We supply control-cabinet builders with plug-in relays and timers that have two changeover contacts.
We now need our own socket for them: an 8-pin (octal) relay socket with guarded screw terminals.

1. It takes a standard octal relay: eight pins, 2.36 mm diameter and 10 mm long, 45 degrees apart on a 17.45 mm circle, and a keyed post 8 mm in diameter and 15 mm long.
2. All eight pins are separate circuits for 10 A at up to 400 V AC. Between circuits we need 5.5 mm through air and 6.3 mm over surfaces. The spacing of the relay's own pins is excepted.
3. Ambient is -40 to +70 °C, with a terminal temperature rise of 45 K at most. Housing plastics are flame class V-0.
4. Each terminal takes one wire of 0.5 to 2.5 mm², stripped 7 mm, and is tightened from the front with a slotted or cross-tip driver. Fitters lean on the driver with up to 100 N.
5. A test finger touches nothing live (IP20), whether screws are tight or loose. Loosened screws stay in. A wire can't be pushed in where it won't be clamped.
6. The relay goes in with 80 N at most and resists 15 N of pull.
7. The socket clips on a TH35 rail (35 x 7.5 mm, 1 mm lips) and is released from the front with a small screwdriver, at 15 N or less. It also fits two M3 panel screws 30 mm apart.
8. On a vertical rail it doesn't slide under its own weight and a 100 g relay. The socket weighs 65 g at most.
9. Maximum size: 42 mm wide, 75 mm long, 30 mm deep.
10. Our 1 mm wire hold-down must hook into its sides.
11. Volume is 200,000 a year. This is a mid-priced catalogue item, so cost matters, but safety comes first.

**Design reasoning**

**1. What the brief loads**

Four cases size the parts.
- Current: 10 A in each path.
- Wire clamp: an M3 screw at 0.6 N·m gives F = T/(0.2d) = 0.6/(0.2 x 0.003) = 1,000 N.
- Driver: 100 N straight down on a screw.
- Relay: up to 80 N in, or 10 N a pin.

The rail grip must carry (65 + 100) g, which is 1.6 N.

**2. Four terminals at each end**

A clamp for 2.5 mm² wire needs a cell about 6 mm wide, with 1.3 mm walls. Eight in one row need 8 x 6 + 7 x 1.3 = 57 mm, and the limit is 42. So I put four at each end, and each pin's strip runs outward to its own screw without crossing another.

The screws stand at 4.15 and 11.3 mm from the centreline. The outer pair is set 4.9 mm further in, so inner and outer cages, 5.4 mm long, face each other over only 0.5 mm. The envelope is 38 x 65 x 26 mm.

In depth, the relay's post ends 15 mm under the face. Below it come 3 mm of air, a deck 2.2 mm thick, closed but for the panel-screw holes, a cored space of 2.8 mm and the rail channel, 3 mm deep. The deck separates live metal from the rail.

**3. A clamp that doesn't lean on plastic**

The simplest terminal is a screw tapped through the strip and pressing on the wire. Its point turns on the strands, and 1 mm of brass holds only two turns of thread. I choose a rising cage instead. The screw stands on the bar and draws a steel frame up, which presses the wire against the bar's underside. The 1,000 N closes through screw, bar, wire and cage, so creep of the housing can't loosen it.

- The cage travels 3.2 mm, or 6.4 turns. The wire mouth is 2.9 x 3.1 mm, and the shut gap is 0.1 mm.
- The cage is 0.9 mm steel strip. At the foot its walls are only 3.35 mm long, so they carry 1,000/(2 x 0.9 x 3.35) = 166 MPa.
- When the floor rises, a space opens behind it. A 2.5 mm wide tail on the cage covers that space. A 3.6 mm mouth would leave 0.55 mm at each side of it, where thin strands can enter. So the mouth is only as wide as the tail's slot, which leaves at most 2.9 - 2.5 = 0.4 mm, when the tail lies against one side. A solid 0.5 mm² wire is 0.8 mm thick and can't pass.

**4. Screws that can't fall out or lift the cover**

If the screws went in from the front, each well would have to be wider than the head, and a loose screw could fall out. I put them in from behind: the head is 5.6 mm, and the well above it narrows to 4.9 mm.

A captive screw could then jack the cover off when it is turned too far. So its last 1.5 mm is a plain 2.3 mm dog point. With the cage on its seat only 0.6 mm of thread is engaged. The screw rises out of it and turns freely, because the domed head has about 0.75 mm of room under the lip.

**5. Brass to carry, bronze to spring**

A contact in one piece fails either way.
- In 1 mm sheet the spring leaves would press (1/0.6)³ = 4.6 times as hard as in 0.6 mm, and the relay couldn't be pushed in.
- In 0.6 mm sheet the bar has no reserve under the driver. The push makes about 118 N·mm, and 118/(3.7 x 0.6²/6) = 530 MPa, about the yield strength of hard bronze.

So the strip is hard-rolled brass, 3.7 x 1 mm, at 10/3.7 = 2.7 A/mm². Under the driver it sees 118/(3.7 x 1²/6) = 190 MPa. The fork is phosphor bronze 0.6 mm thick, resistance welded to the strip.

The fork's throat is 1.83 mm, so a 2.36 mm pin spreads each leaf by 0.26 mm. I estimate 9 N a leaf. Sixteen leaves at a friction of 0.17 hold the relay with 16 x 9 x 0.17 = 24 N. I estimate about 45 N to push it in.

The forks sit 0.8 mm outboard of the pins. Centred on the pins, their 5 mm wide heels would run into the partitions.

**6. Walls that leave no straight way through**

The cover carries the partitions, 1.3 mm thick at the root. They end 0.8 mm down in grooves of the base's deck, so leakage must go round their ends. The wall round the keyway has its own groove, so the cover fits only one way round.

Notched shoulders of the cover hold the contacts back when the relay is pulled. Posts of the base take the push. The base also carries each bar at both ends: on a wire stop, and on two ledges beside the wire mouth.

**7. Holding on the rail without rattle**

A sprung arm moulded in one with the base would be cheapest. At the 75 mm limit it could be 19 mm long. At 2 mm thick and 2 mm travel it strains 1.5 x 2 x 2/19² = 1.7 % at each release, and it would relax at 70 °C. I use two fixed hooks, a sliding acetal latch and a steel spring.

Hook and latch both end in wedges of 1 in 3. The rail's lips hold the latch 0.9 mm off its stop, where the spring is 6.5 mm long and gives about 8 N. That presses both lips against the channel floor. Without counting the wedges' gain, friction along the rail is at least 2 x 8 x 0.17 = 2.7 N.

The spring is 0.45 mm stainless wire, 3 mm outside, with eight working coils and a rate of 2.7 N/mm. It is 9.5 mm free and 5.4 mm at full stroke, so the most it gives is 4.1 x 2.7 = 11 N. A notch in the lower end lets a screwdriver reach the latch's eye from the front.

**8. Processes at 200,000 a year**

- Cover and base: injection moulded in PA6-GF30 V0. All cells of the cover open to the rear, so its mould needs no slides. The base needs four: one at each side for the windows and hook slots, and one at each end for the wire mouths.
- Contacts, forks and cages: progressive dies. The strip bends have a 1.2 mm inside radius. Contacts and forks are nickel plated. Cages are tapped through their lapped ends, case hardened and zinc plated.
- Screws: cold headed with their dog point, thread rolled, hardened and zinc plated.
- Latch: injection moulded in a two-plate mould.
- Bought: the latch spring. Rail, relay, panel screws and hold-down wire are the user's.

**9. Assembly**

1. Lay the cover face down.
2. Weld each fork to its strip and plate them. Slide a cage over the bar and run the screw down, so that the set is rigid.
3. Drop the eight sets into their cells, heads first.
4. Lay the spring in the base and slide the latch in from the rail channel until its barbs catch.
5. Press the base on. Its side walls spread about 0.8 mm over four barbs, at a strain near 1.5 x 1.6 x 0.8/14² = 1 %.
6. Back the screws off to open the clamps. Mark the face, then test continuity and high voltage.

**10. Check against the brief**

1. Octal fit: met. Holes are 2.8 mm and the bore is 8.4 mm, with 3 mm under the post.
2. Spacing: to be tested. I estimate 6.5 mm for the shortest way between circuits. At the face the relay's own pins stand 4.3 mm apart, as the octal base sets them; grooves lengthen the surface between them.
3. Temperature rise and ambient range: to be tested. V-0 plastic for the housing: met. The acetal latch isn't V-0. It lies outside the live space, but the buyer must say whether it counts as housing; if so, it needs a V-0 plastic.
4. Wire range: met by size. Stripping by 7 mm: met, as the wire stop lies 7.6 mm behind the mouth's face. Driver type: met, with a slot and a cross in each head. Wire pull-out: to be tested. Cage at 1,000 N: missed. Beside the walls its floor sees (1,000 x 4.9/8)/(3.35 x 0.9²/6) = 1,350 MPa, and DC01 breaks at 410 MPa at most before hardening, and a thin hard case can't be relied on for the rest. It needs a thicker or ribbed floor, a stronger steel or a lower torque. 100 N on the driver: the bar holds, at 190 MPa against a yield near 430 MPa; the plastic ledges under its tip are to be tested.
5. Finger safety: to be tested. Captive screws: met. Wire behind the clamp: met for solid wires. Beside the tail at most 0.4 mm stays open. Loose 0.2 mm strands still pass there, unless the tail is made to fit closer or the buyer agrees to ferrules; stranded 0.5 mm² wire, about 0.9 mm thick, and 2.5 mm² ferrules are to be tried in the 2.9 mm mouth.
6. Relay forces: estimated at 45 N in and 24 N out, to be tested.
7. Rail fit: met by size, as the 35.4 mm channel takes a rail of 35.3 mm at most. Rail release: 11 N of spring force plus friction, to be tested. Panel screws: met, with 3.2 mm holes 30 mm apart.
8. No sliding: estimated at 2.7 N against 1.6 N, to be tested. Mass: met, at 53 g.
9. Size: met, at 38 x 65 x 26 mm, or 67 mm long with the latch drawn.
10. Hold-down: each side has a window 4.5 x 2.4 mm for the wire. Its grip is to be tested.
11. Cost: not costed.

Trade-offs I accept:
- A fully opened screw must be pressed in to catch its thread again.
- The base needs four slides.
- A damaged socket is replaced whole.

Also open, besides the points in the check:
- Each bar's tip rests on only 1.6 mm of ledge. If the ledges give under the driver, they must grow.
- The latch's nose catches only 0.6 mm behind the rail's lip, before tolerances. Pull-off is to be tested; a longer nose also needs a longer stroke.

design.py (build123d, millimetres) builds the pieces and their assembly, and ends with product, the parts list, where each made piece names the folder of its shop programs. Its other words: bodies: what moves as one, the first standing still; joins: how the copies of a body hold; joints: a tree, each at 0 in the pose drawn; stops: copies that meet at the end of a range; couples: gears, screws, belts and cables; springs: their two ends; order: each copy with the way it comes from, and how far; show: about six seconds of the product at work; stands: false if it is held, hung or bolted down; mounted: what a wall, door or bench holds; carries: the load of its use; yearly: how many are made in a year; spec: the ratings, loads, sizes and flows of such a product; tools: tool points with their payload.

FILE: design.py
"""Guarded 8-pin relay socket. In each piece x is the width, y the length and z points to the relay."""
from math import cos, radians, sin

from build123d import *


WIDTH, LENGTH, DEPTH = 38, 65, 26
CORNER_R, EDGE_R = 2, 0.8
DRAFT = 0.5
WALL, PLAY = 1.2, 0.2

# Levels above the back
PLATE_Z, APRON_Z, SEAM_Z, FIX_Z = 4.4, 5.2, 21.4, 22.6
UNDER_DECK_Z, DECK_Z, STRIP_Z, BAR_Z, PIN_GUIDE_Z, CEILING_Z = 5.8, 8, 11.3, 14.5, 21.8, 24

# Relay socket 8: octal base with pins 2.36 x 10 and a keyed post 8 x 15
PIN_R, PIN_HOLE, BORE = 17.45 / 2, 2.8, 8.4
KEY_W, KEY_R, KEY_ROUND = 2.5, 5.6, 0.9
PIN_BOSS, BOSS_RING_W = 4.6, 2
GROOVE_W, GROOVE_DEPTH, GROOVE_FROM, GROOVE_TO = 1.2, 0.9, 5, 12.6

# Terminals: the screw's place, and the angle at which its pin stands
INNER = INNER_X, INNER_Y, INNER_ANGLE = 4.15, 26.1, 67.5
OUTER = OUTER_X, OUTER_Y, OUTER_ANGLE = 11.3, 21.2, 22.5
WELL = 5.3
WELL_LIP, CELL, RIB, TONGUE = 0.2, 6, 1.3, 1
CELL_WALL = (CELL + WALL) / 2  # from a screw to the middle of its cell's wall
SHOULDER, EAR, GUARD_FROM, SILL_FROM, BAR_TIP = -12, -11.85, 1.8, 2.9, 3.5  # from a screw toward its wire
GUARD_TO = 4.6
GUARD_W, MOUTH_W, FUNNEL = 5.7, 2.9, 22
FIN_PITCH, FIN_FROM, FIN_TO = 8.3, 28, 31.7
FIN_RELIEF = 2
SIDE_Y, DECK_Y, CHEEK_X = 27.6, 29.1, OUTER_X + CELL / 2

# Sides: latch tabs, recess for the hold-down wire, M3 panel holes 30 apart
SIDE_X, TAB_W = 17.2, 5.2
TAB_Y = SIDE_Y - TAB_W / 2
CATCH_W, CATCH_H = 2.4, 1.7
BARB, BARB_LAND = 1, 0.3
RECESS_X, VEE_Y, VEE_Z, REAR_RECESS_W = 17.8, 11.5, 15.8, 10.6
WINDOW_W, WINDOW_H, NICK, SLOT_H = 4.5, 2.4, 1.2, 2.7
FIX_X, FIX_HOLE, FIX_SEAT, FIX_SLOT_W, FIX_SLOT_L = 15, 3.2, 6, 1.8, 5.4
FIX_SLOT_DEPTH, PILLAR_W, FOOT_X = 2.8, 7.6, 16

# DIN foot for a TH35 rail, IEC 60715
RAIL_Y, HOOK_T, HOOK_REACH = 35.4 / 2, 1.8, 2
RAIL_Z = 3
HOOK_W, NOSE_REACH, NOSE_T, NOSE_LAND = 6, 1.8, 1.9, 0.2
WEDGE_SLOPE, HOOK_WEDGE, NOSE_WEDGE = 1 / 3, 0.7, 1.5
LATCH_W, LATCH_L, LATCH_T, LATCH_STROKE = 10, 14.8, 2.6, 2
WING_W, WING_T, LEG_TIP, LEG_ROOT, LUG_W, LUG_T = 0.9, 1.1, 4, 12.6, 6.6, 1.5
SLIT, LEG_BARB, LEG_RAMP, EYE_W, EYE_L, EYE_Y = 1, 0.8, 2.2, 4.6, 1.6, 12.5
ACCESS_W, ACCESS_L = 5, 2.5
GUIDE_W, SEAT_Y, POCKET_X, POCKET_W = 15, 26.6, 3.9, 2
SPRING_D, SPRING_WIRE, SPRING_FREE, SPRING_Z = 3, 0.45, 9.5, 4.2
SPRING_L = SEAT_Y - RAIL_Y - LUG_T

STRIP_T, STRIP_W, STRIP_R, BEND_R, FLARE_L, CRANK_Y, EAR_W, EAR_L = 1, 3.7, 0.45, 1.2, 3, 5.5, 1, 1.5
LEAF_T, ROOT_W, LEAF_W, LEAF_L, LEAF_BEND, LIP_L, LIP_BEND = 0.6, 1.4, 3.2, 5.4, 100, 0.9, 40
FORK_R = PIN_R + 0.8

# Rising cage clamps, folded from strip, with M3 x 6 screws
CAGE_W, CAGE_L, CAGE_T, CAGE_R, LAP_GAP, LAP_END, TAIL_L, TAIL_R = 5.8, 5.4, 0.9, 0.45, 0.1, 1.8, 2.6, 0.7
CAGE_STROKE, CLAMP_GAP, TAIL_LEAD = 3.2, 0.1, 0.4
THREAD, PITCH, SHANK, POINT, DOG_D, DOG_L, HEAD_D = 3, 0.5, 6, 0.3, 2.3, 1.5, 5.6
HEAD_RIM, HEAD_H = 1.6, 2.2
DRIVE_W, SLOT_DEPTH, CROSS_L, CROSS_CORE, CROSS_DEPTH = 0.8, 1, 3.2, 1.6, 1.4
BAR_TOP_Z, FORK_Z = BAR_Z + STRIP_T, STRIP_Z + STRIP_T
CAGE_Z = BAR_Z - CLAMP_GAP - CAGE_T
CAGE_SEAT_Z = CAGE_Z - CAGE_STROKE
SILL_Z = CAGE_SEAT_Z + CAGE_T + PLAY
ROOF_T = 2 * CAGE_T + LAP_GAP
CAGE_H = BAR_TOP_Z + PLAY + ROOF_T - CAGE_SEAT_Z
TAIL_W, TAIL_RELIEF = MOUTH_W - 2 * PLAY, TAIL_R + 1.5 * CAGE_T
CAGE_NOTCH_L, CAGE_NOTCH_H = CAGE_L / 2 - GUARD_FROM + PLAY, BAR_Z - CAGE_SEAT_Z + 1.5 * PLAY


def four(x, y):
    return [(x, y), (-x, -y), (-x, y), (x, -y)]


def polar(r, angle):
    return Vector(r * cos(radians(angle)), r * sin(radians(angle)))


def level(z):
    return Plane.XY.offset(z)


def mirror_quarter():
    mirror(about=Plane.YZ)
    mirror(about=Plane.XZ)


def drafted(start, end, taper=DRAFT, mode=Mode.ADD):
    """Extrudes the last sketch from one level to another; a positive taper narrows it on the way."""
    angle = taper if end > start else -taper
    prisms = extrude(amount=end - start, mode=Mode.PRIVATE).solids()
    add([Pos(Z=start) * p.draft(p.faces().filter_by(Plane.XY, reverse=True), Plane.XY, angle) for p in prisms], mode=mode)


SCREWS = four(INNER_X, INNER_Y) + four(OUTER_X, OUTER_Y)
PIN_ANGLES = [turn for angle in (INNER_ANGLE, OUTER_ANGLE) for turn in (angle, 180 + angle, 180 - angle, -angle)]


def at_terminals(width, start, end):
    """A rectangle at each terminal; start and end count from its screw toward its wire."""
    with BuildSketch() as plan:
        with Locations((INNER_X, INNER_Y + start), (OUTER_X, OUTER_Y + start)):
            Rectangle(width, end - start, align=(Align.CENTER, Align.MIN))
        mirror_quarter()
    return plan.sketch


def wire_entries():
    """Eight wire mouths, each with a funnel, and the slope behind the inner ones"""
    half = MOUTH_W / 2
    with BuildPart() as entries:
        for x, y, _ in (INNER, OUTER):
            with BuildSketch(Plane.XZ.offset(-y - BAR_TIP).shift_origin((x, y + BAR_TIP, 0))) as mouth:
                Polygon((-half, SILL_Z), (half, SILL_Z), (half, BAR_Z), (-half, BAR_Z))
            extrude(amount=BAR_TIP - GUARD_FROM)
            extrude(mouth.sketch, amount=BAR_TIP - GUARD_TO, taper=-FUNNEL)
        with BuildSketch(Plane.YZ):
            Polygon((DECK_Y, APRON_Z), (FIN_TO, APRON_Z), (FIN_TO, SILL_Z), (INNER_Y + GUARD_TO, SILL_Z))
        extrude(amount=FIN_PITCH + RIB)
        mirror_quarter()
    return entries.part


def partitions(width):
    """Plan of the walls between the eight paths"""
    lane_x, end_y = (INNER_X + OUTER_X) / 2, FIN_FROM + width / 2
    with BuildSketch() as plan:
        with BuildLine():
            Polyline((0, 0), (lane_x, lane_x), (lane_x, FIN_FROM))
            offset(amount=width / 2)
        make_face()
        mirror_quarter()
        Rectangle(width, 2 * end_y)
        Rectangle(2 * FIX_X - FIX_SEAT + width, width)
        Circle(BORE / 2 + WALL - width / 2, mode=Mode.SUBTRACT)
        # The wall round the keyway lets the cover into the base one way round only
        with Locations((0, KEY_W / 2 - KEY_R)):
            Circle((KEY_W + RIB + width) / 2)
    return plan.sketch


def vee_recess():
    """The V that leads the hold-down wire to its window in the right side."""
    with BuildPart() as recess:
        with BuildSketch(Plane.YZ.offset(RECESS_X)):
            Polygon((-WINDOW_W / 2, VEE_Z), (WINDOW_W / 2, VEE_Z), (VEE_Y, DEPTH), (-VEE_Y, DEPTH))
        extrude(amount=WIDTH / 2 - RECESS_X)
    return recess.part


def make_cover():
    tip_z, notch_w = DECK_Z + PLAY, STRIP_W + 1.5 * PLAY
    with BuildPart() as cover:
        # Face and rim
        with BuildSketch():
            RectangleRounded(WIDTH, LENGTH, CORNER_R)
        drafted(SEAM_Z, DEPTH)
        fillet(cover.edges().group_by(Axis.Z)[-1], EDGE_R)
        with BuildSketch(level(SEAM_Z)):
            RectangleRounded(WIDTH - 2 * WALL, LENGTH - 2 * WALL, CORNER_R - WALL)
            with Locations(four(SIDE_X, TAB_Y)):
                Rectangle(4 * WALL, TAB_W + 2 * WALL, mode=Mode.SUBTRACT)
            with PolarLocations(RECESS_X, 2):
                Rectangle(2 * WALL, 2 * (VEE_Y + WALL), mode=Mode.SUBTRACT)
                SlotCenterToCenter(2 * (RECESS_X - FIX_X), FIX_SEAT + 2 * WALL, mode=Mode.SUBTRACT)
        extrude(amount=CEILING_Z - SEAM_Z, mode=Mode.SUBTRACT)

        # A ring of bosses guides the pins
        with BuildSketch(level(CEILING_Z)):
            Circle(PIN_R + BOSS_RING_W / 2)
            Circle(PIN_R - BOSS_RING_W / 2, mode=Mode.SUBTRACT)
            with PolarLocations(PIN_R, 8, OUTER_ANGLE):
                Circle(PIN_BOSS / 2)
        extrude(amount=PIN_GUIDE_Z - CEILING_Z)

        # Terminal blocks, post tube and cheeks of the outer bays
        with BuildSketch():
            add(at_terminals(CELL + 2 * WALL, -CELL / 2 - WALL, GUARD_TO))
            with Locations((0, INNER_Y + GUARD_TO)):
                Rectangle(2 * FIN_PITCH + RIB, CELL + WALL, align=(Align.CENTER, Align.MAX))
            mirror(about=Plane.XZ)
            Circle(BORE / 2 + RIB)
        drafted(CEILING_Z, tip_z)
        add(wire_entries(), mode=Mode.SUBTRACT)
        with BuildSketch():
            foot_x, foot_y = OUTER_X + CELL / 2 + WALL, OUTER_Y + CELL_WALL
            Polygon((CHEEK_X, foot_y), (foot_x, foot_y), (foot_x, SIDE_Y - WALL), (SIDE_X, SIDE_Y - WALL),
                    (SIDE_X, SIDE_Y), (CHEEK_X, SIDE_Y))
            mirror_quarter()
        drafted(CEILING_Z, tip_z)

        # Pillars carry the panel screws' force down into the deck
        with BuildSketch():
            with PolarLocations(RECESS_X, 2):
                SlotCenterToCenter(2 * (RECESS_X - FIX_X), PILLAR_W)
                SlotCenterToCenter(2 * (RECESS_X - FIX_X), FIX_HOLE + PLAY, mode=Mode.SUBTRACT)
            Rectangle(2 * (RECESS_X - WALL), LENGTH, mode=Mode.INTERSECT)
        drafted(FIX_Z, DECK_Z - TONGUE)

        # Partitions and the fins between the wire bays end in grooves of the base
        with BuildSketch():
            add(partitions(RIB))
        drafted(CEILING_Z, tip_z - TONGUE)
        with BuildSketch():
            with GridLocations(FIN_PITCH, FIN_FROM + FIN_TO, 3, 2):
                Rectangle(RIB, FIN_TO - FIN_FROM)
        drafted(CEILING_Z, APRON_Z - TONGUE + PLAY)
        # The lower middle fin is cut back, and leads a screwdriver to the latch's eye
        with BuildSketch(Plane.YZ):
            Polygon((-FIN_TO, CAGE_SEAT_Z), (-FIN_TO, APRON_Z - TONGUE), (FIN_RELIEF - FIN_TO, APRON_Z - TONGUE))
        extrude(amount=RIB, both=True, mode=Mode.SUBTRACT)

        # Notched shoulders keep the forks under their holes, and hold them when the relay is pulled
        with BuildSketch():
            add(at_terminals(CELL + WALL + 2 * PLAY, SHOULDER - WALL, SHOULDER))
        drafted(CEILING_Z, STRIP_Z - STRIP_T)
        with BuildSketch():
            add(at_terminals(notch_w, SHOULDER - WALL, SHOULDER))
        drafted(FORK_Z, DECK_Z, -DRAFT, Mode.SUBTRACT)

        # Cells for the cages and screw heads, with notches for the bar and for the base's guard
        for z, width, start, end in ((CEILING_Z, CELL, -CELL / 2, CELL / 2), (BAR_Z, CELL, 0, GUARD_TO + PLAY),
                                     (BAR_TOP_Z + PLAY, notch_w, -CELL_WALL - WALL, BAR_TIP + PLAY / 2)):
            with BuildSketch():
                add(at_terminals(width, start, end))
            drafted(z, DECK_Z - TONGUE, -DRAFT, Mode.SUBTRACT)

        # Relay socket 8: keyed bore, chamfered pin holes and creepage grooves
        with BuildSketch():
            Circle(BORE / 2)
            RectangleRounded(KEY_W, KEY_R, KEY_ROUND, align=(Align.CENTER, Align.MAX))
        drafted(DEPTH, 0, -DRAFT, Mode.SUBTRACT)
        with Locations(level(DEPTH)), PolarLocations(PIN_R, 8, OUTER_ANGLE):
            CounterSinkHole(PIN_HOLE / 2, PIN_HOLE / 2 + PLAY, DEPTH - PIN_GUIDE_Z, 90)
        with BuildSketch(level(DEPTH)):
            with PolarLocations((GROOVE_FROM + GROOVE_TO) / 2, 7, -45, 315):
                SlotOverall(GROOVE_TO - GROOVE_FROM, GROOVE_W)
            below_key = KEY_R + GROOVE_FROM - BORE / 2
            with Locations((0, -(below_key + GROOVE_TO) / 2)):
                SlotOverall(GROOVE_TO - below_key, GROOVE_W, rotation=90)
        extrude(amount=-GROOVE_DEPTH, mode=Mode.SUBTRACT)

        # Screw wells, narrower than the heads beneath them: the screws go in from behind and are captive
        with Locations(level(CEILING_Z)), Locations(SCREWS):
            Cone(WELL / 2 - WELL_LIP, WELL / 2, DEPTH - CEILING_Z, align=(Align.CENTER, Align.CENTER, Align.MIN),
                 mode=Mode.SUBTRACT)

        # Seats and holes for the panel screws
        with BuildSketch():
            with PolarLocations(RECESS_X, 2):
                SlotCenterToCenter(2 * (RECESS_X - FIX_X), FIX_SEAT)
        drafted(FIX_Z, DEPTH, -DRAFT, Mode.SUBTRACT)
        with BuildSketch(level(FIX_Z)):
            with PolarLocations(FIX_X, 2):
                Circle(FIX_HOLE / 2)
                Rectangle(FIX_SLOT_W, FIX_SLOT_L)
        extrude(amount=-FIX_SLOT_DEPTH, mode=Mode.SUBTRACT)
        with PolarLocations(0, 2):
            add(vee_recess(), mode=Mode.SUBTRACT)

        # Notches for the base's tabs, with a barb in each
        with BuildSketch():
            with Locations(four(WIDTH / 2, TAB_Y)):
                Rectangle(WIDTH - 2 * SIDE_X, TAB_W + 1.5 * PLAY)
        drafted(SEAM_Z, DEPTH, -DRAFT, Mode.SUBTRACT)
        catch_z = SEAM_Z + CATCH_H - PLAY
        with BuildSketch(Plane.XZ.offset(TAB_Y), Plane.XZ.offset(-TAB_Y)):
            Polygon((SIDE_X - PLAY, SEAM_Z), (SIDE_X, SEAM_Z), (SIDE_X + BARB, catch_z - BARB_LAND),
                    (SIDE_X + BARB, catch_z), (SIDE_X - PLAY, catch_z))
            mirror(about=Plane.YZ)
        extrude(amount=CATCH_W / 2 - PLAY, both=True)
    return cover.part


def tray_room():
    """The room between the base's side walls, which are thicker behind the V"""
    with BuildPart() as room:
        with BuildSketch():
            Rectangle(2 * SIDE_X + PLAY, LENGTH)
            with PolarLocations(RECESS_X, 2):
                Rectangle(2 * WALL - PLAY, 2 * VEE_Y, mode=Mode.SUBTRACT)
        drafted(DECK_Z, DEPTH, -DRAFT)
    return room.part


def side_openings():
    """The recesses and windows in the base's right side, and the wedged slot behind its rail hook."""
    with BuildPart() as openings:
        add(vee_recess())
        with BuildSketch(Plane.YZ.offset(WIDTH / 2)):
            with Locations((0, VEE_Z)):
                Rectangle(WINDOW_W, WINDOW_H, align=(Align.CENTER, Align.MAX))
                SlotOverall(2 * NICK, NICK, rotation=90)
            with Locations((TAB_Y, SEAM_Z), (-TAB_Y, SEAM_Z)):
                Rectangle(CATCH_W, CATCH_H, align=(Align.CENTER, Align.MIN))
        extrude(amount=RECESS_X - WALL - WIDTH / 2)
        with BuildSketch(Plane.YZ.offset(WIDTH / 2)):
            Rectangle(REAR_RECESS_W, UNDER_DECK_Z, align=(Align.CENTER, Align.MIN))
        extrude(amount=RECESS_X - WIDTH / 2)
        with BuildSketch(Plane.YZ.offset(WIDTH / 2 - HOOK_W)):
            mouth_y = RAIL_Y - HOOK_REACH - 1
            Polygon((mouth_y, HOOK_T), (RAIL_Y - HOOK_WEDGE, HOOK_T), (RAIL_Y, HOOK_T + HOOK_WEDGE * WEDGE_SLOPE),
                    (RAIL_Y, RAIL_Z), (mouth_y, RAIL_Z))
        extrude(amount=HOOK_W, taper=-DRAFT)
    return openings.part


def latch_track():
    """The T-slot in which the rail latch runs"""
    with BuildPart() as track:
        with BuildSketch(Plane.XZ.offset(RAIL_Y - 1)):
            with Locations((0, LATCH_T + PLAY)):
                Rectangle(LATCH_W + 2 * PLAY, 2 * LATCH_T, align=(Align.CENTER, Align.MAX))
                Rectangle(LATCH_W + 2 * (WING_W + PLAY), WING_T + 1.5 * PLAY, align=(Align.CENTER, Align.MAX))
        extrude(amount=LENGTH / 2 - RAIL_Y + 2, taper=-DRAFT)
    return track.part


def make_base():
    with BuildPart() as base:
        # Back plate, apron under the wire bays, and deck
        with BuildSketch():
            RectangleRounded(WIDTH, LENGTH, CORNER_R)
        extrude(amount=PLATE_Z)
        fillet(base.edges().group_by(Axis.Z)[0], EDGE_R / 2)
        with BuildSketch(level(PLATE_Z)):
            Polygon((0, 0), (SIDE_X, 0), (SIDE_X, SIDE_Y - PLAY), (FIN_PITCH + 1, LENGTH / 2), (0, LENGTH / 2))
            mirror_quarter()
        extrude(amount=APRON_Z - PLATE_Z)
        with BuildSketch():
            Rectangle(2 * FIN_PITCH, 2 * DECK_Y)
        drafted(PLATE_Z, DECK_Z)

        # Side walls with their tabs; the walls give as the barbs pass
        with BuildSketch(Plane.YZ):
            with Locations((0, PLATE_Z)):
                Trapezoid(2 * SIDE_Y + PLAY, DEPTH - PLATE_Z, 90 - DRAFT, align=(Align.CENTER, Align.MIN))
            with Locations((0, DEPTH)):
                Trapezoid(2 * (SIDE_Y - TAB_W) + PLAY, DEPTH - SEAM_Z, 90 - DRAFT, rotation=180,
                          align=(Align.CENTER, Align.MIN), mode=Mode.SUBTRACT)
        extrude(amount=WIDTH / 2, both=True)
        fillet(base.edges().filter_by(Axis.Y).group_by(Axis.Z)[-1], EDGE_R)
        add(tray_room(), mode=Mode.SUBTRACT)

        # Grooves for the cover's partitions, pillars and fins
        with BuildSketch(level(DECK_Z)):
            add(partitions(RIB + PLAY / 2))
            with PolarLocations(RECESS_X, 2):
                SlotCenterToCenter(2 * (RECESS_X - FIX_X), PILLAR_W + PLAY / 2)
            Rectangle(2 * (RECESS_X - WALL) + PLAY, LENGTH, mode=Mode.INTERSECT)
        extrude(amount=-TONGUE, mode=Mode.SUBTRACT)
        with BuildSketch():
            with GridLocations(FIN_PITCH, FIN_FROM + FIN_TO, 3, 2):
                Rectangle(RIB + 2 * PLAY, FIN_TO - FIN_FROM + 2 * PLAY)
        drafted(APRON_Z - TONGUE, DECK_Z, -DRAFT, Mode.SUBTRACT)

        # Posts under the forks, and seats for the open cages
        with BuildSketch():
            with PolarLocations(FORK_R, 8, OUTER_ANGLE):
                Rectangle(LEAF_W, ROOT_W)
        drafted(DECK_Z, STRIP_Z)
        with BuildSketch():
            add(at_terminals(GUARD_W, -WALL / 2, GUARD_TO))
        drafted(APRON_Z, CAGE_SEAT_Z)

        # Each bar lies on a wire stop and a finger guard, which take the screwdriver's push
        with BuildSketch():
            add(at_terminals(STRIP_W, -CELL / 2 - WALL, -CELL / 2))
            add(at_terminals(GUARD_W, GUARD_FROM, GUARD_TO))
        drafted(APRON_Z, BAR_Z)
        # The cage's tail runs in the wire mouth, and in a slot of the same width below its sill
        with BuildSketch():
            add(at_terminals(MOUTH_W, WALL / 2, SILL_FROM))
        drafted(SILL_Z, CAGE_SEAT_Z - TAIL_L - PLAY, mode=Mode.SUBTRACT)
        add(wire_entries(), mode=Mode.SUBTRACT)

        # Cored back with rail shoulders, bosses, latch guides and spring channel
        hooks = [(side * (WIDTH - HOOK_W) / 2, RAIL_Y - HOOK_REACH / 2) for side in (1, -1)]
        with BuildSketch() as hollow:
            RectangleRounded(WIDTH - 2 * RIB, LENGTH - 2 * RIB, CORNER_R - RIB)
            with GridLocations(0, 2 * RAIL_Y + RIB, 1, 2):
                Rectangle(WIDTH, RIB, mode=Mode.SUBTRACT)
            with Locations(hooks):
                Rectangle(HOOK_W, HOOK_REACH, mode=Mode.SUBTRACT)
            with PolarLocations(RECESS_X, 2):
                SlotCenterToCenter(2 * (RECESS_X - FIX_X), FIX_HOLE + 2 * RIB, mode=Mode.SUBTRACT)
                Rectangle(2 * RIB, REAR_RECESS_W + 2 * RIB, mode=Mode.SUBTRACT)
            with Locations((0, HOOK_REACH - RAIL_Y)):
                Rectangle(GUIDE_W, LENGTH, align=(Align.CENTER, Align.MAX), mode=Mode.SUBTRACT)
            with Locations((0, -RAIL_Y)):
                Rectangle(LUG_W + 3 * PLAY, 2 * (LUG_T + LATCH_STROKE))
                Rectangle(SPRING_D + 2 * PLAY, 2 * (SEAT_Y - RAIL_Y))
            with Locations((0, -SEAT_Y)), GridLocations(2 * POCKET_X, 0, 2, 1):
                Rectangle(POCKET_W, SPRING_L - LATCH_STROKE - WALL, align=(Align.CENTER, Align.MIN))
        extrude(amount=RAIL_Z, mode=Mode.SUBTRACT)
        with BuildSketch():
            add(hollow.sketch)
            Rectangle(WIDTH, 2 * SEAT_Y, mode=Mode.INTERSECT)
        drafted(RAIL_Z, UNDER_DECK_Z, mode=Mode.SUBTRACT)
        with BuildSketch():
            with PolarLocations(FIX_X, 2):
                Circle(FIX_HOLE / 2)
        drafted(DECK_Z, 0, -DRAFT, Mode.SUBTRACT)

        # DIN foot: the rail's channel, with two fixed hooks
        # Feet under the panel screws reach the panel, or stand free in the rail's trough
        with BuildSketch():
            Rectangle(WIDTH, 2 * RAIL_Y)
            with PolarLocations(FIX_X, 2):
                Circle(FIX_HOLE / 2 + RIB, mode=Mode.SUBTRACT)
            with PolarLocations(FOOT_X, 2):
                Rectangle(WIDTH / 2 - FOOT_X, PILLAR_W, align=(Align.MIN, Align.CENTER))
            with Locations(hooks):
                Rectangle(HOOK_W, HOOK_REACH, mode=Mode.SUBTRACT)
        extrude(amount=RAIL_Z, mode=Mode.SUBTRACT)
        with BuildSketch(level(SEAM_Z)):
            Rectangle(WIDTH, FIX_SEAT)
        extrude(amount=-SLOT_H, mode=Mode.SUBTRACT)
        right = add(side_openings(), mode=Mode.SUBTRACT)
        mirror(right, about=Plane.YZ, mode=Mode.SUBTRACT)

        # Track of the rail latch, with a gap in each side for its barbs
        add(latch_track(), mode=Mode.SUBTRACT)
        with Locations((0, -RAIL_Y - LEG_TIP)):
            Box(GUIDE_W + WALL, LATCH_STROKE + LEG_RAMP + PLAY, RAIL_Z + 2 * PLAY,
                align=(Align.CENTER, Align.MAX, Align.MIN), mode=Mode.SUBTRACT)

        # A screwdriver laid along the cover's lower end reaches the latch's eye through this notch
        with Locations((0, -LENGTH / 2)):
            Box(ACCESS_W, 2 * ACCESS_L, 2 * APRON_Z, mode=Mode.SUBTRACT)
    return base.part


def make_latch():
    """Rail latch, with its origin on the rail's lower edge"""
    side, wing = LATCH_W / 2, LATCH_W / 2 + WING_W
    with BuildPart() as latch:
        # Body, and nose with a 43 degree lead-in and a wedge
        with BuildSketch(Plane.YZ):
            Polygon((-LATCH_L, 0), (0, 0), (NOSE_REACH, NOSE_T - NOSE_LAND), (NOSE_REACH, NOSE_T), (NOSE_WEDGE, NOSE_T),
                    (0, NOSE_T + NOSE_WEDGE * WEDGE_SLOPE), (0, LATCH_T), (-LATCH_L, LATCH_T))
        extrude(amount=side, both=True)
        # Wings, and the lug that the spring pushes
        with BuildSketch(level(LATCH_T)):
            Polygon((0, 0), (0, -LATCH_L), (wing, -LATCH_L), (wing, -LEG_TIP - LEG_RAMP),
                    (wing + LEG_BARB, -LEG_TIP - BARB_LAND), (wing + LEG_BARB, -LEG_TIP), (wing, -LEG_TIP), (wing, 0))
            mirror(about=Plane.YZ)
        extrude(amount=-WING_T)
        with BuildSketch():
            Rectangle(LUG_W, LUG_T, align=(Align.CENTER, Align.MAX))
        drafted(LATCH_T, UNDER_DECK_Z - PLAY)
        # Slits free the barbed legs; the eye takes a screwdriver
        with BuildSketch():
            Polygon((side - SLIT, -LEG_ROOT), (side, -LEG_ROOT), (side, -LEG_TIP), (wing + SLIT, -LEG_TIP),
                    (wing + SLIT, SLIT - LEG_TIP), (side - SLIT, SLIT - LEG_TIP))
            mirror(about=Plane.YZ)
            with Locations((0, -EYE_Y)):
                RectangleRounded(EYE_W, EYE_L, EDGE_R / 2)
        extrude(amount=LATCH_T, mode=Mode.SUBTRACT)
        with BuildSketch(level(LATCH_T - WING_T)):
            with Locations((0, -LATCH_L)):
                Rectangle(EYE_W, 2 * (LATCH_L - EYE_Y))
        extrude(amount=LATCH_T, mode=Mode.SUBTRACT)
    return latch.part


def make_spring():
    with BuildPart() as spring:
        with BuildSketch():
            Circle(SPRING_D / 2)
            Circle(SPRING_D / 2 - SPRING_WIRE, mode=Mode.SUBTRACT)
        extrude(amount=SPRING_L)
    return spring.part


def strip_edges(x, y, angle):
    """Corners of a contact's right and left edge, from the fork's pad to the bar's tip, about the socket's centre."""
    half, right_x, left_x = polar(LEAF_W / 2, angle - 90), x + STRIP_W / 2, x - STRIP_W / 2
    start, end = (polar(FORK_R + way * LEAF_W / 2, angle) for way in (-1, 1))
    knee = polar((left_x + half.X) / cos(radians(angle)), angle)
    # The ear lies against the cover's shoulder, and keeps the bar's tip on its ledges
    ear = [Vector(right_x + out, y + EAR + along) for out, along in ((0, 0), (EAR_W, 0), (EAR_W, EAR_L), (0, EAR_L))]
    return ([start + half, end + half, Vector(right_x, (end + half).Y + FLARE_L), *ear, Vector(right_x, y + BAR_TIP)],
            [start - half, knee - half, Vector(left_x, y + BAR_TIP)])


def make_contact(x, y, angle, left=False):
    """Pad for the fork, strip and cranked terminal bar in one stamping"""
    right_edge, left_edge = strip_edges(x, y, angle)
    rise = BAR_Z - STRIP_Z
    with BuildPart() as contact:
        with BuildSketch() as strip:
            Polygon(*right_edge, *reversed(left_edge))
            fillet(strip.vertices().sort_by(Axis.Y)[:-2], STRIP_R)
        extrude(amount=rise + STRIP_T)
        with BuildSketch(Plane.YZ.shift_origin((0, 0, STRIP_T / 2))):
            with BuildLine() as crank:
                Polyline((0, 0), (y - CRANK_Y - rise, 0), (y - CRANK_Y, rise), (LENGTH / 2, rise))
                fillet(crank.vertices().sort_by(Axis.X)[1:3], BEND_R + STRIP_T / 2)
                offset(amount=STRIP_T / 2)
            make_face()
        extrude(amount=WIDTH / 2, mode=Mode.INTERSECT)
        if left:
            mirror(about=Plane.YZ, mode=Mode.REPLACE)
    return contact.part


def make_inner_right_contact():
    return make_contact(*INNER)


def make_inner_left_contact():
    return make_contact(*INNER, left=True)


def make_outer_right_contact():
    return make_contact(*OUTER)


def make_outer_left_contact():
    return make_contact(*OUTER, left=True)


def make_fork():
    """Two spring leaves with flared lips"""
    with BuildPart() as fork:
        with BuildSketch(Plane.YZ):
            with BuildLine():
                root = Line((0, 0), (ROOT_W / 2, 0))
                heel = JernArc(root @ 1, root % 1, BEND_R + LEAF_T, LEAF_BEND)
                leaf = PolarLine(heel @ 1, LEAF_L, LEAF_BEND)
                throat = JernArc(leaf @ 1, leaf % 1, BEND_R, -LIP_BEND)
                PolarLine(throat @ 1, LIP_L, LEAF_BEND - LIP_BEND)
                offset(amount=LEAF_T, side=Side.LEFT)
            make_face()
            mirror(about=Plane.YZ)
        extrude(amount=LEAF_W / 2, both=True)
    return fork.part


def make_cage():
    """A folded frame whose two ends lap and are tapped together"""
    side, low, high = (CAGE_W - CAGE_T) / 2, CAGE_T / 2, CAGE_H - CAGE_T / 2
    lap = high - CAGE_T - LAP_GAP
    with BuildPart() as cage:
        with BuildSketch(Plane.XZ):
            with BuildLine():
                FilletPolyline((-LAP_END, lap), (side, lap), (side, low), (-side, low), (-side, high), (CAGE_W / 2, high),
                               radius=CAGE_R + CAGE_T / 2)
            trace(line_width=CAGE_T)
        extrude(amount=CAGE_L / 2, both=True)
        # Notches in the walls clear the guard that carries the bar
        with Locations((0, CAGE_L / 2)):
            Box(CAGE_W, CAGE_NOTCH_L, CAGE_NOTCH_H, align=(Align.CENTER, Align.MAX, Align.MIN), mode=Mode.SUBTRACT)
        # The tail shuts the wire entry behind the rising floor
        with Locations((0, CAGE_L / 2)):
            Box(CAGE_W, TAIL_RELIEF, CAGE_R + CAGE_T, align=(Align.CENTER, Align.MAX, Align.MIN), mode=Mode.SUBTRACT)
        with BuildSketch(Plane.YZ):
            with BuildLine():
                front = (CAGE_L - CAGE_T) / 2
                FilletPolyline((0, low), (front, low), (front, -TAIL_L), radius=TAIL_R + CAGE_T / 2)
            trace(line_width=CAGE_T)
        extrude(amount=TAIL_W / 2, both=True)
        chamfer(cage.edges().filter_by(Axis.Y).group_by(Axis.Z)[0], TAIL_LEAD)
        with Locations(level(CAGE_H)):
            Hole(THREAD / 2, ROOF_T)
    return cage.part


def cross_recess():
    with BuildSketch() as cross:
        Rectangle(CROSS_L, DRIVE_W)
        Rectangle(DRIVE_W, CROSS_L)
        Rectangle(CROSS_CORE, CROSS_CORE, rotation=45)
    return cross.sketch


def make_screw():
    """The open cage runs off the thread onto the plain dog point, so that the screw can't jack the cover off."""
    with BuildPart() as screw:
        with BuildSketch(Plane.XZ):
            with BuildLine():
                Polyline((0, HEAD_H), (0, -SHANK), (DOG_D / 2, -SHANK), (DOG_D / 2, DOG_L - SHANK),
                         (THREAD / 2, DOG_L + POINT - SHANK), (THREAD / 2, 0), (HEAD_D / 2, 0), (HEAD_D / 2, HEAD_RIM))
                TangentArc((0, HEAD_H), (HEAD_D / 2, HEAD_RIM), tangent=(1, 0))
            make_face()
        revolve(axis=Axis.Z)
        with BuildSketch(level(HEAD_H)):
            add(cross_recess())
        extrude(amount=-CROSS_DEPTH, mode=Mode.SUBTRACT)
        with BuildSketch(level(HEAD_H)):
            Rectangle(2 * HEAD_D, DRIVE_W)
        extrude(amount=-SLOT_DEPTH, mode=Mode.SUBTRACT)
    return screw.part


UPRIGHT = Location((0, DEPTH, LENGTH / 2), (90, 0, 0))


def at(x, y, z):
    return list((UPRIGHT * Pos(x, y, z)).position)


if __name__ == "__main__":
    fork, cage, screw = make_fork(), make_cage(), make_screw()
    ends = [UPRIGHT * Pos(Z=STRIP_Z) * Rot(Z=turn) for turn in (0, 180)]
    assembly = Compound(children=[
        UPRIGHT * make_base(),  # Base-1
        UPRIGHT * make_cover(),  # Cover-1
        *[end * make_inner_right_contact() for end in ends],  # Inner right contact
        *[end * make_inner_left_contact() for end in ends],  # Inner left contact
        *[end * make_outer_right_contact() for end in ends],  # Outer right contact
        *[end * make_outer_left_contact() for end in ends],  # Outer left contact
        *[UPRIGHT * Rot(Z=turn) * Pos(FORK_R, 0, FORK_Z) * fork for turn in PIN_ANGLES],  # Contact fork
        *[UPRIGHT * Pos(x, y, CAGE_Z) * Rot(Z=0 if y > 0 else 180) * cage for x, y in SCREWS],  # Clamp cage
        *[UPRIGHT * Pos(x, y, BAR_TOP_Z + SHANK) * Rot(Z=70) * screw for x, y in SCREWS],  # Terminal screw
        UPRIGHT * Pos(0, -RAIL_Y, 0) * make_latch(),  # Rail latch-1
        UPRIGHT * Pos(0, -SEAT_Y, SPRING_Z) * Rot(X=-90) * make_spring(),  # Latch spring-1
    ])

KINDS = ["Inner right contact", "Inner left contact", "Outer right contact", "Outer left contact"]
CONTACTS = [f"{kind}-{n}" for kind in KINDS for n in (1, 2)]
WAYS = range(1, 9)
FORKS = [f"Contact fork-{n}" for n in WAYS]
TURN = 360 * CAGE_STROKE / PITCH
HOUSING = {"material": "PA6-GF30 V0", "finish": "#d0d2dc plastic"}

product = {
    "name": "Guarded 8-pin relay socket",
    "yearly": 200000,
    "pieces": {
        "Base": {"folder": "base", **HOUSING},
        "Cover": {"folder": "cover", **HOUSING},
        **{kind: {"folder": kind.lower().replace(" ", "_"), "material": "brass C260", "finish": "nickel"} for kind in KINDS},
        "Contact fork": {"folder": "fork", "material": "phosphor bronze", "finish": "nickel"},
        "Clamp cage": {"folder": "cage", "material": "steel DC01", "finish": "zinc steel", "threads": [
            {"male": False, "d": THREAD, "pitch": PITCH, "from": [0, 0, CAGE_H], "to": [0, 0, CAGE_H - ROOF_T]}]},
        "Terminal screw": {"folder": "screw", "material": "bolt steel 23MnB4", "finish": "zinc steel", "threads": [
            {"male": True, "d": THREAD, "pitch": PITCH, "from": [0, 0, -PITCH], "to": [0, 0, DOG_L - SHANK]}]},
        "Rail latch": {"folder": "latch", "material": "acetal (POM)", "finish": HOUSING["finish"]},
        "Latch spring": {"folder": "spring", "material": "stainless steel 304", "finish": "stainless steel"},
    },
    "bodies": {
        "housing": ["Base-1", "Cover-1", *CONTACTS, *FORKS],
        "latch": ["Rail latch-1"],
        **{f"screw {n}": [f"Terminal screw-{n}"] for n in WAYS},
        **{f"cage {n}": [f"Clamp cage-{n}"] for n in WAYS},
    },
    "joins": [
        ["Cover-1", "Base-1", "snap"],
        ["Rail latch-1", "Base-1", "snap"],  # the barbs keep it captive, and it still slides
        *[[fork, bar, "weld"] for fork, bar in zip(FORKS, CONTACTS)],  # resistance welded over the fork's whole root
    ],
    "joints": [
        {"name": "latch", "type": "slide", "on": "housing", "moves": "latch", "at": at(0, -RAIL_Y, LATCH_T / 2),
         "axis": [0, 0, -1], "range": [0, LATCH_STROKE]},
        # Past the open end a screw lifts 0.6, leaves the thread and turns freely under its lip
        *[{"name": f"screw {n}", "type": "hinge", "on": "housing", "moves": f"screw {n}", "at": at(x, y, BAR_TOP_Z + SHANK),
           "axis": [0, 1, 0], "range": [-TURN, 0]} for n, (x, y) in zip(WAYS, SCREWS)],
        *[{"name": f"cage {n}", "type": "slide", "on": "housing", "moves": f"cage {n}", "at": at(x, y, CAGE_Z + CAGE_H / 2),
           "axis": [0, -1, 0], "range": [-CAGE_STROKE, 0]} for n, (x, y) in zip(WAYS, SCREWS)],
    ],
    "couples": [{"follows": f"cage {n}", "drive": f"screw {n}", "ratio": PITCH / 360,
                 "between": [f"Clamp cage-{n}", f"Terminal screw-{n}"]} for n in WAYS],
    "stops": [
        *[{"joint": "latch", "at": end, "between": ["Rail latch-1", "Base-1"]} for end in (0, LATCH_STROKE)],
        *[{"joint": f"cage {n}", "at": -CAGE_STROKE, "between": [f"Clamp cage-{n}", "Base-1"]} for n in WAYS],
        *[{"joint": f"cage {n}", "at": 0, "between": [f"Clamp cage-{n}", bar]} for n, bar in zip(WAYS, CONTACTS)],
    ],
    "springs": [{"copy": "Latch spring-1", "from": ["housing", at(0, -SEAT_Y, SPRING_Z)],
                 "to": ["latch", at(0, -RAIL_Y - LUG_T, SPRING_Z)]}],
    "order": [
        {"put": ["Cover-1"]},
        # Each screw is run down on its bar, so that a terminal goes into its cell as one rigid set
        *[step for n, bar in zip(WAYS, CONTACTS) for step in (
            {"group": f"terminal {n}", "steps": [
                {"put": [bar]},
                {"put": [f"Contact fork-{n}"], "from": [0, -1, 0], "travel": 8},
                {"put": [f"Clamp cage-{n}"], "path": [[0, 1, 0], [0, 0, 8 if n % 2 else -8]]},
                {"put": [f"Terminal screw-{n}"], "from": [0, -1, 0], "travel": 8}]},
            {"put": [f"@terminal {n}"], "from": [0, 1, 0], "travel": DEPTH})],
        {"group": "foot", "steps": [
            {"put": ["Base-1"]},
            {"put": ["Latch spring-1"], "from": [0, 1, 0], "travel": 8},
            {"put": ["Rail latch-1"], "path": [[0, 0, LATCH_L + 1], [0, 8, 0]]}]},
        {"put": ["@foot"], "from": [0, 1, 0], "travel": DEPTH},
    ],
    "show": [
        {"move": {f"screw {n}": -TURN for n in WAYS}, "seconds": 2.5},
        {"move": {"latch": LATCH_STROKE}, "seconds": 0.8},
        {"move": {"latch": 0}, "seconds": 0.4},
        {"move": {f"screw {n}": 0 for n in WAYS}, "seconds": 2.5},
    ],
    "stands": False,
    "mounted": ["Base-1"],  # the rail holds it by its hooks and through the latch
    # The relay is pushed in and pulled out; it bears on the contacts as well as on the face
    "carries": [{"on": ["Cover-1"], "newtons": 80, "way": [0, way, 0]} for way in (1, -1)],
    "spec": {
        "size": [WIDTH, DEPTH, LENGTH], "grams": 53,
        "mates": [["Cover-1", "relay socket 8", at(0, 0, DEPTH), [0, -1, 0]], ["Base-1", "DIN foot", at(0, 0, RAIL_Z), [0, -1, 0]]],
        "swap": {"pull": [0, -1, 0], "grip": "Base-1", "release": "latch", "live": False, "tools": True},
        "volts": 400, "amps": 10, "hz": 50, "ka": 1, "bil_kv": 4, "watts_lost": 1, "ip": 20,
        "work": [{"drive": "screw 1", "by": "hand", "out": "cage 1", "travel": CAGE_STROKE, "newtons": 1000}],
        "loads": [{"joint": "screw 1", "newton_metres": 0.6}, {"joint": "latch", "newtons": 30},
                  {"on": "Terminal screw-1", "newtons": 100, "way": [0, 1, 0]},
                  {"on": "Clamp cage-1", "newtons": 50, "way": [0, 0, 1]}],
    },
}
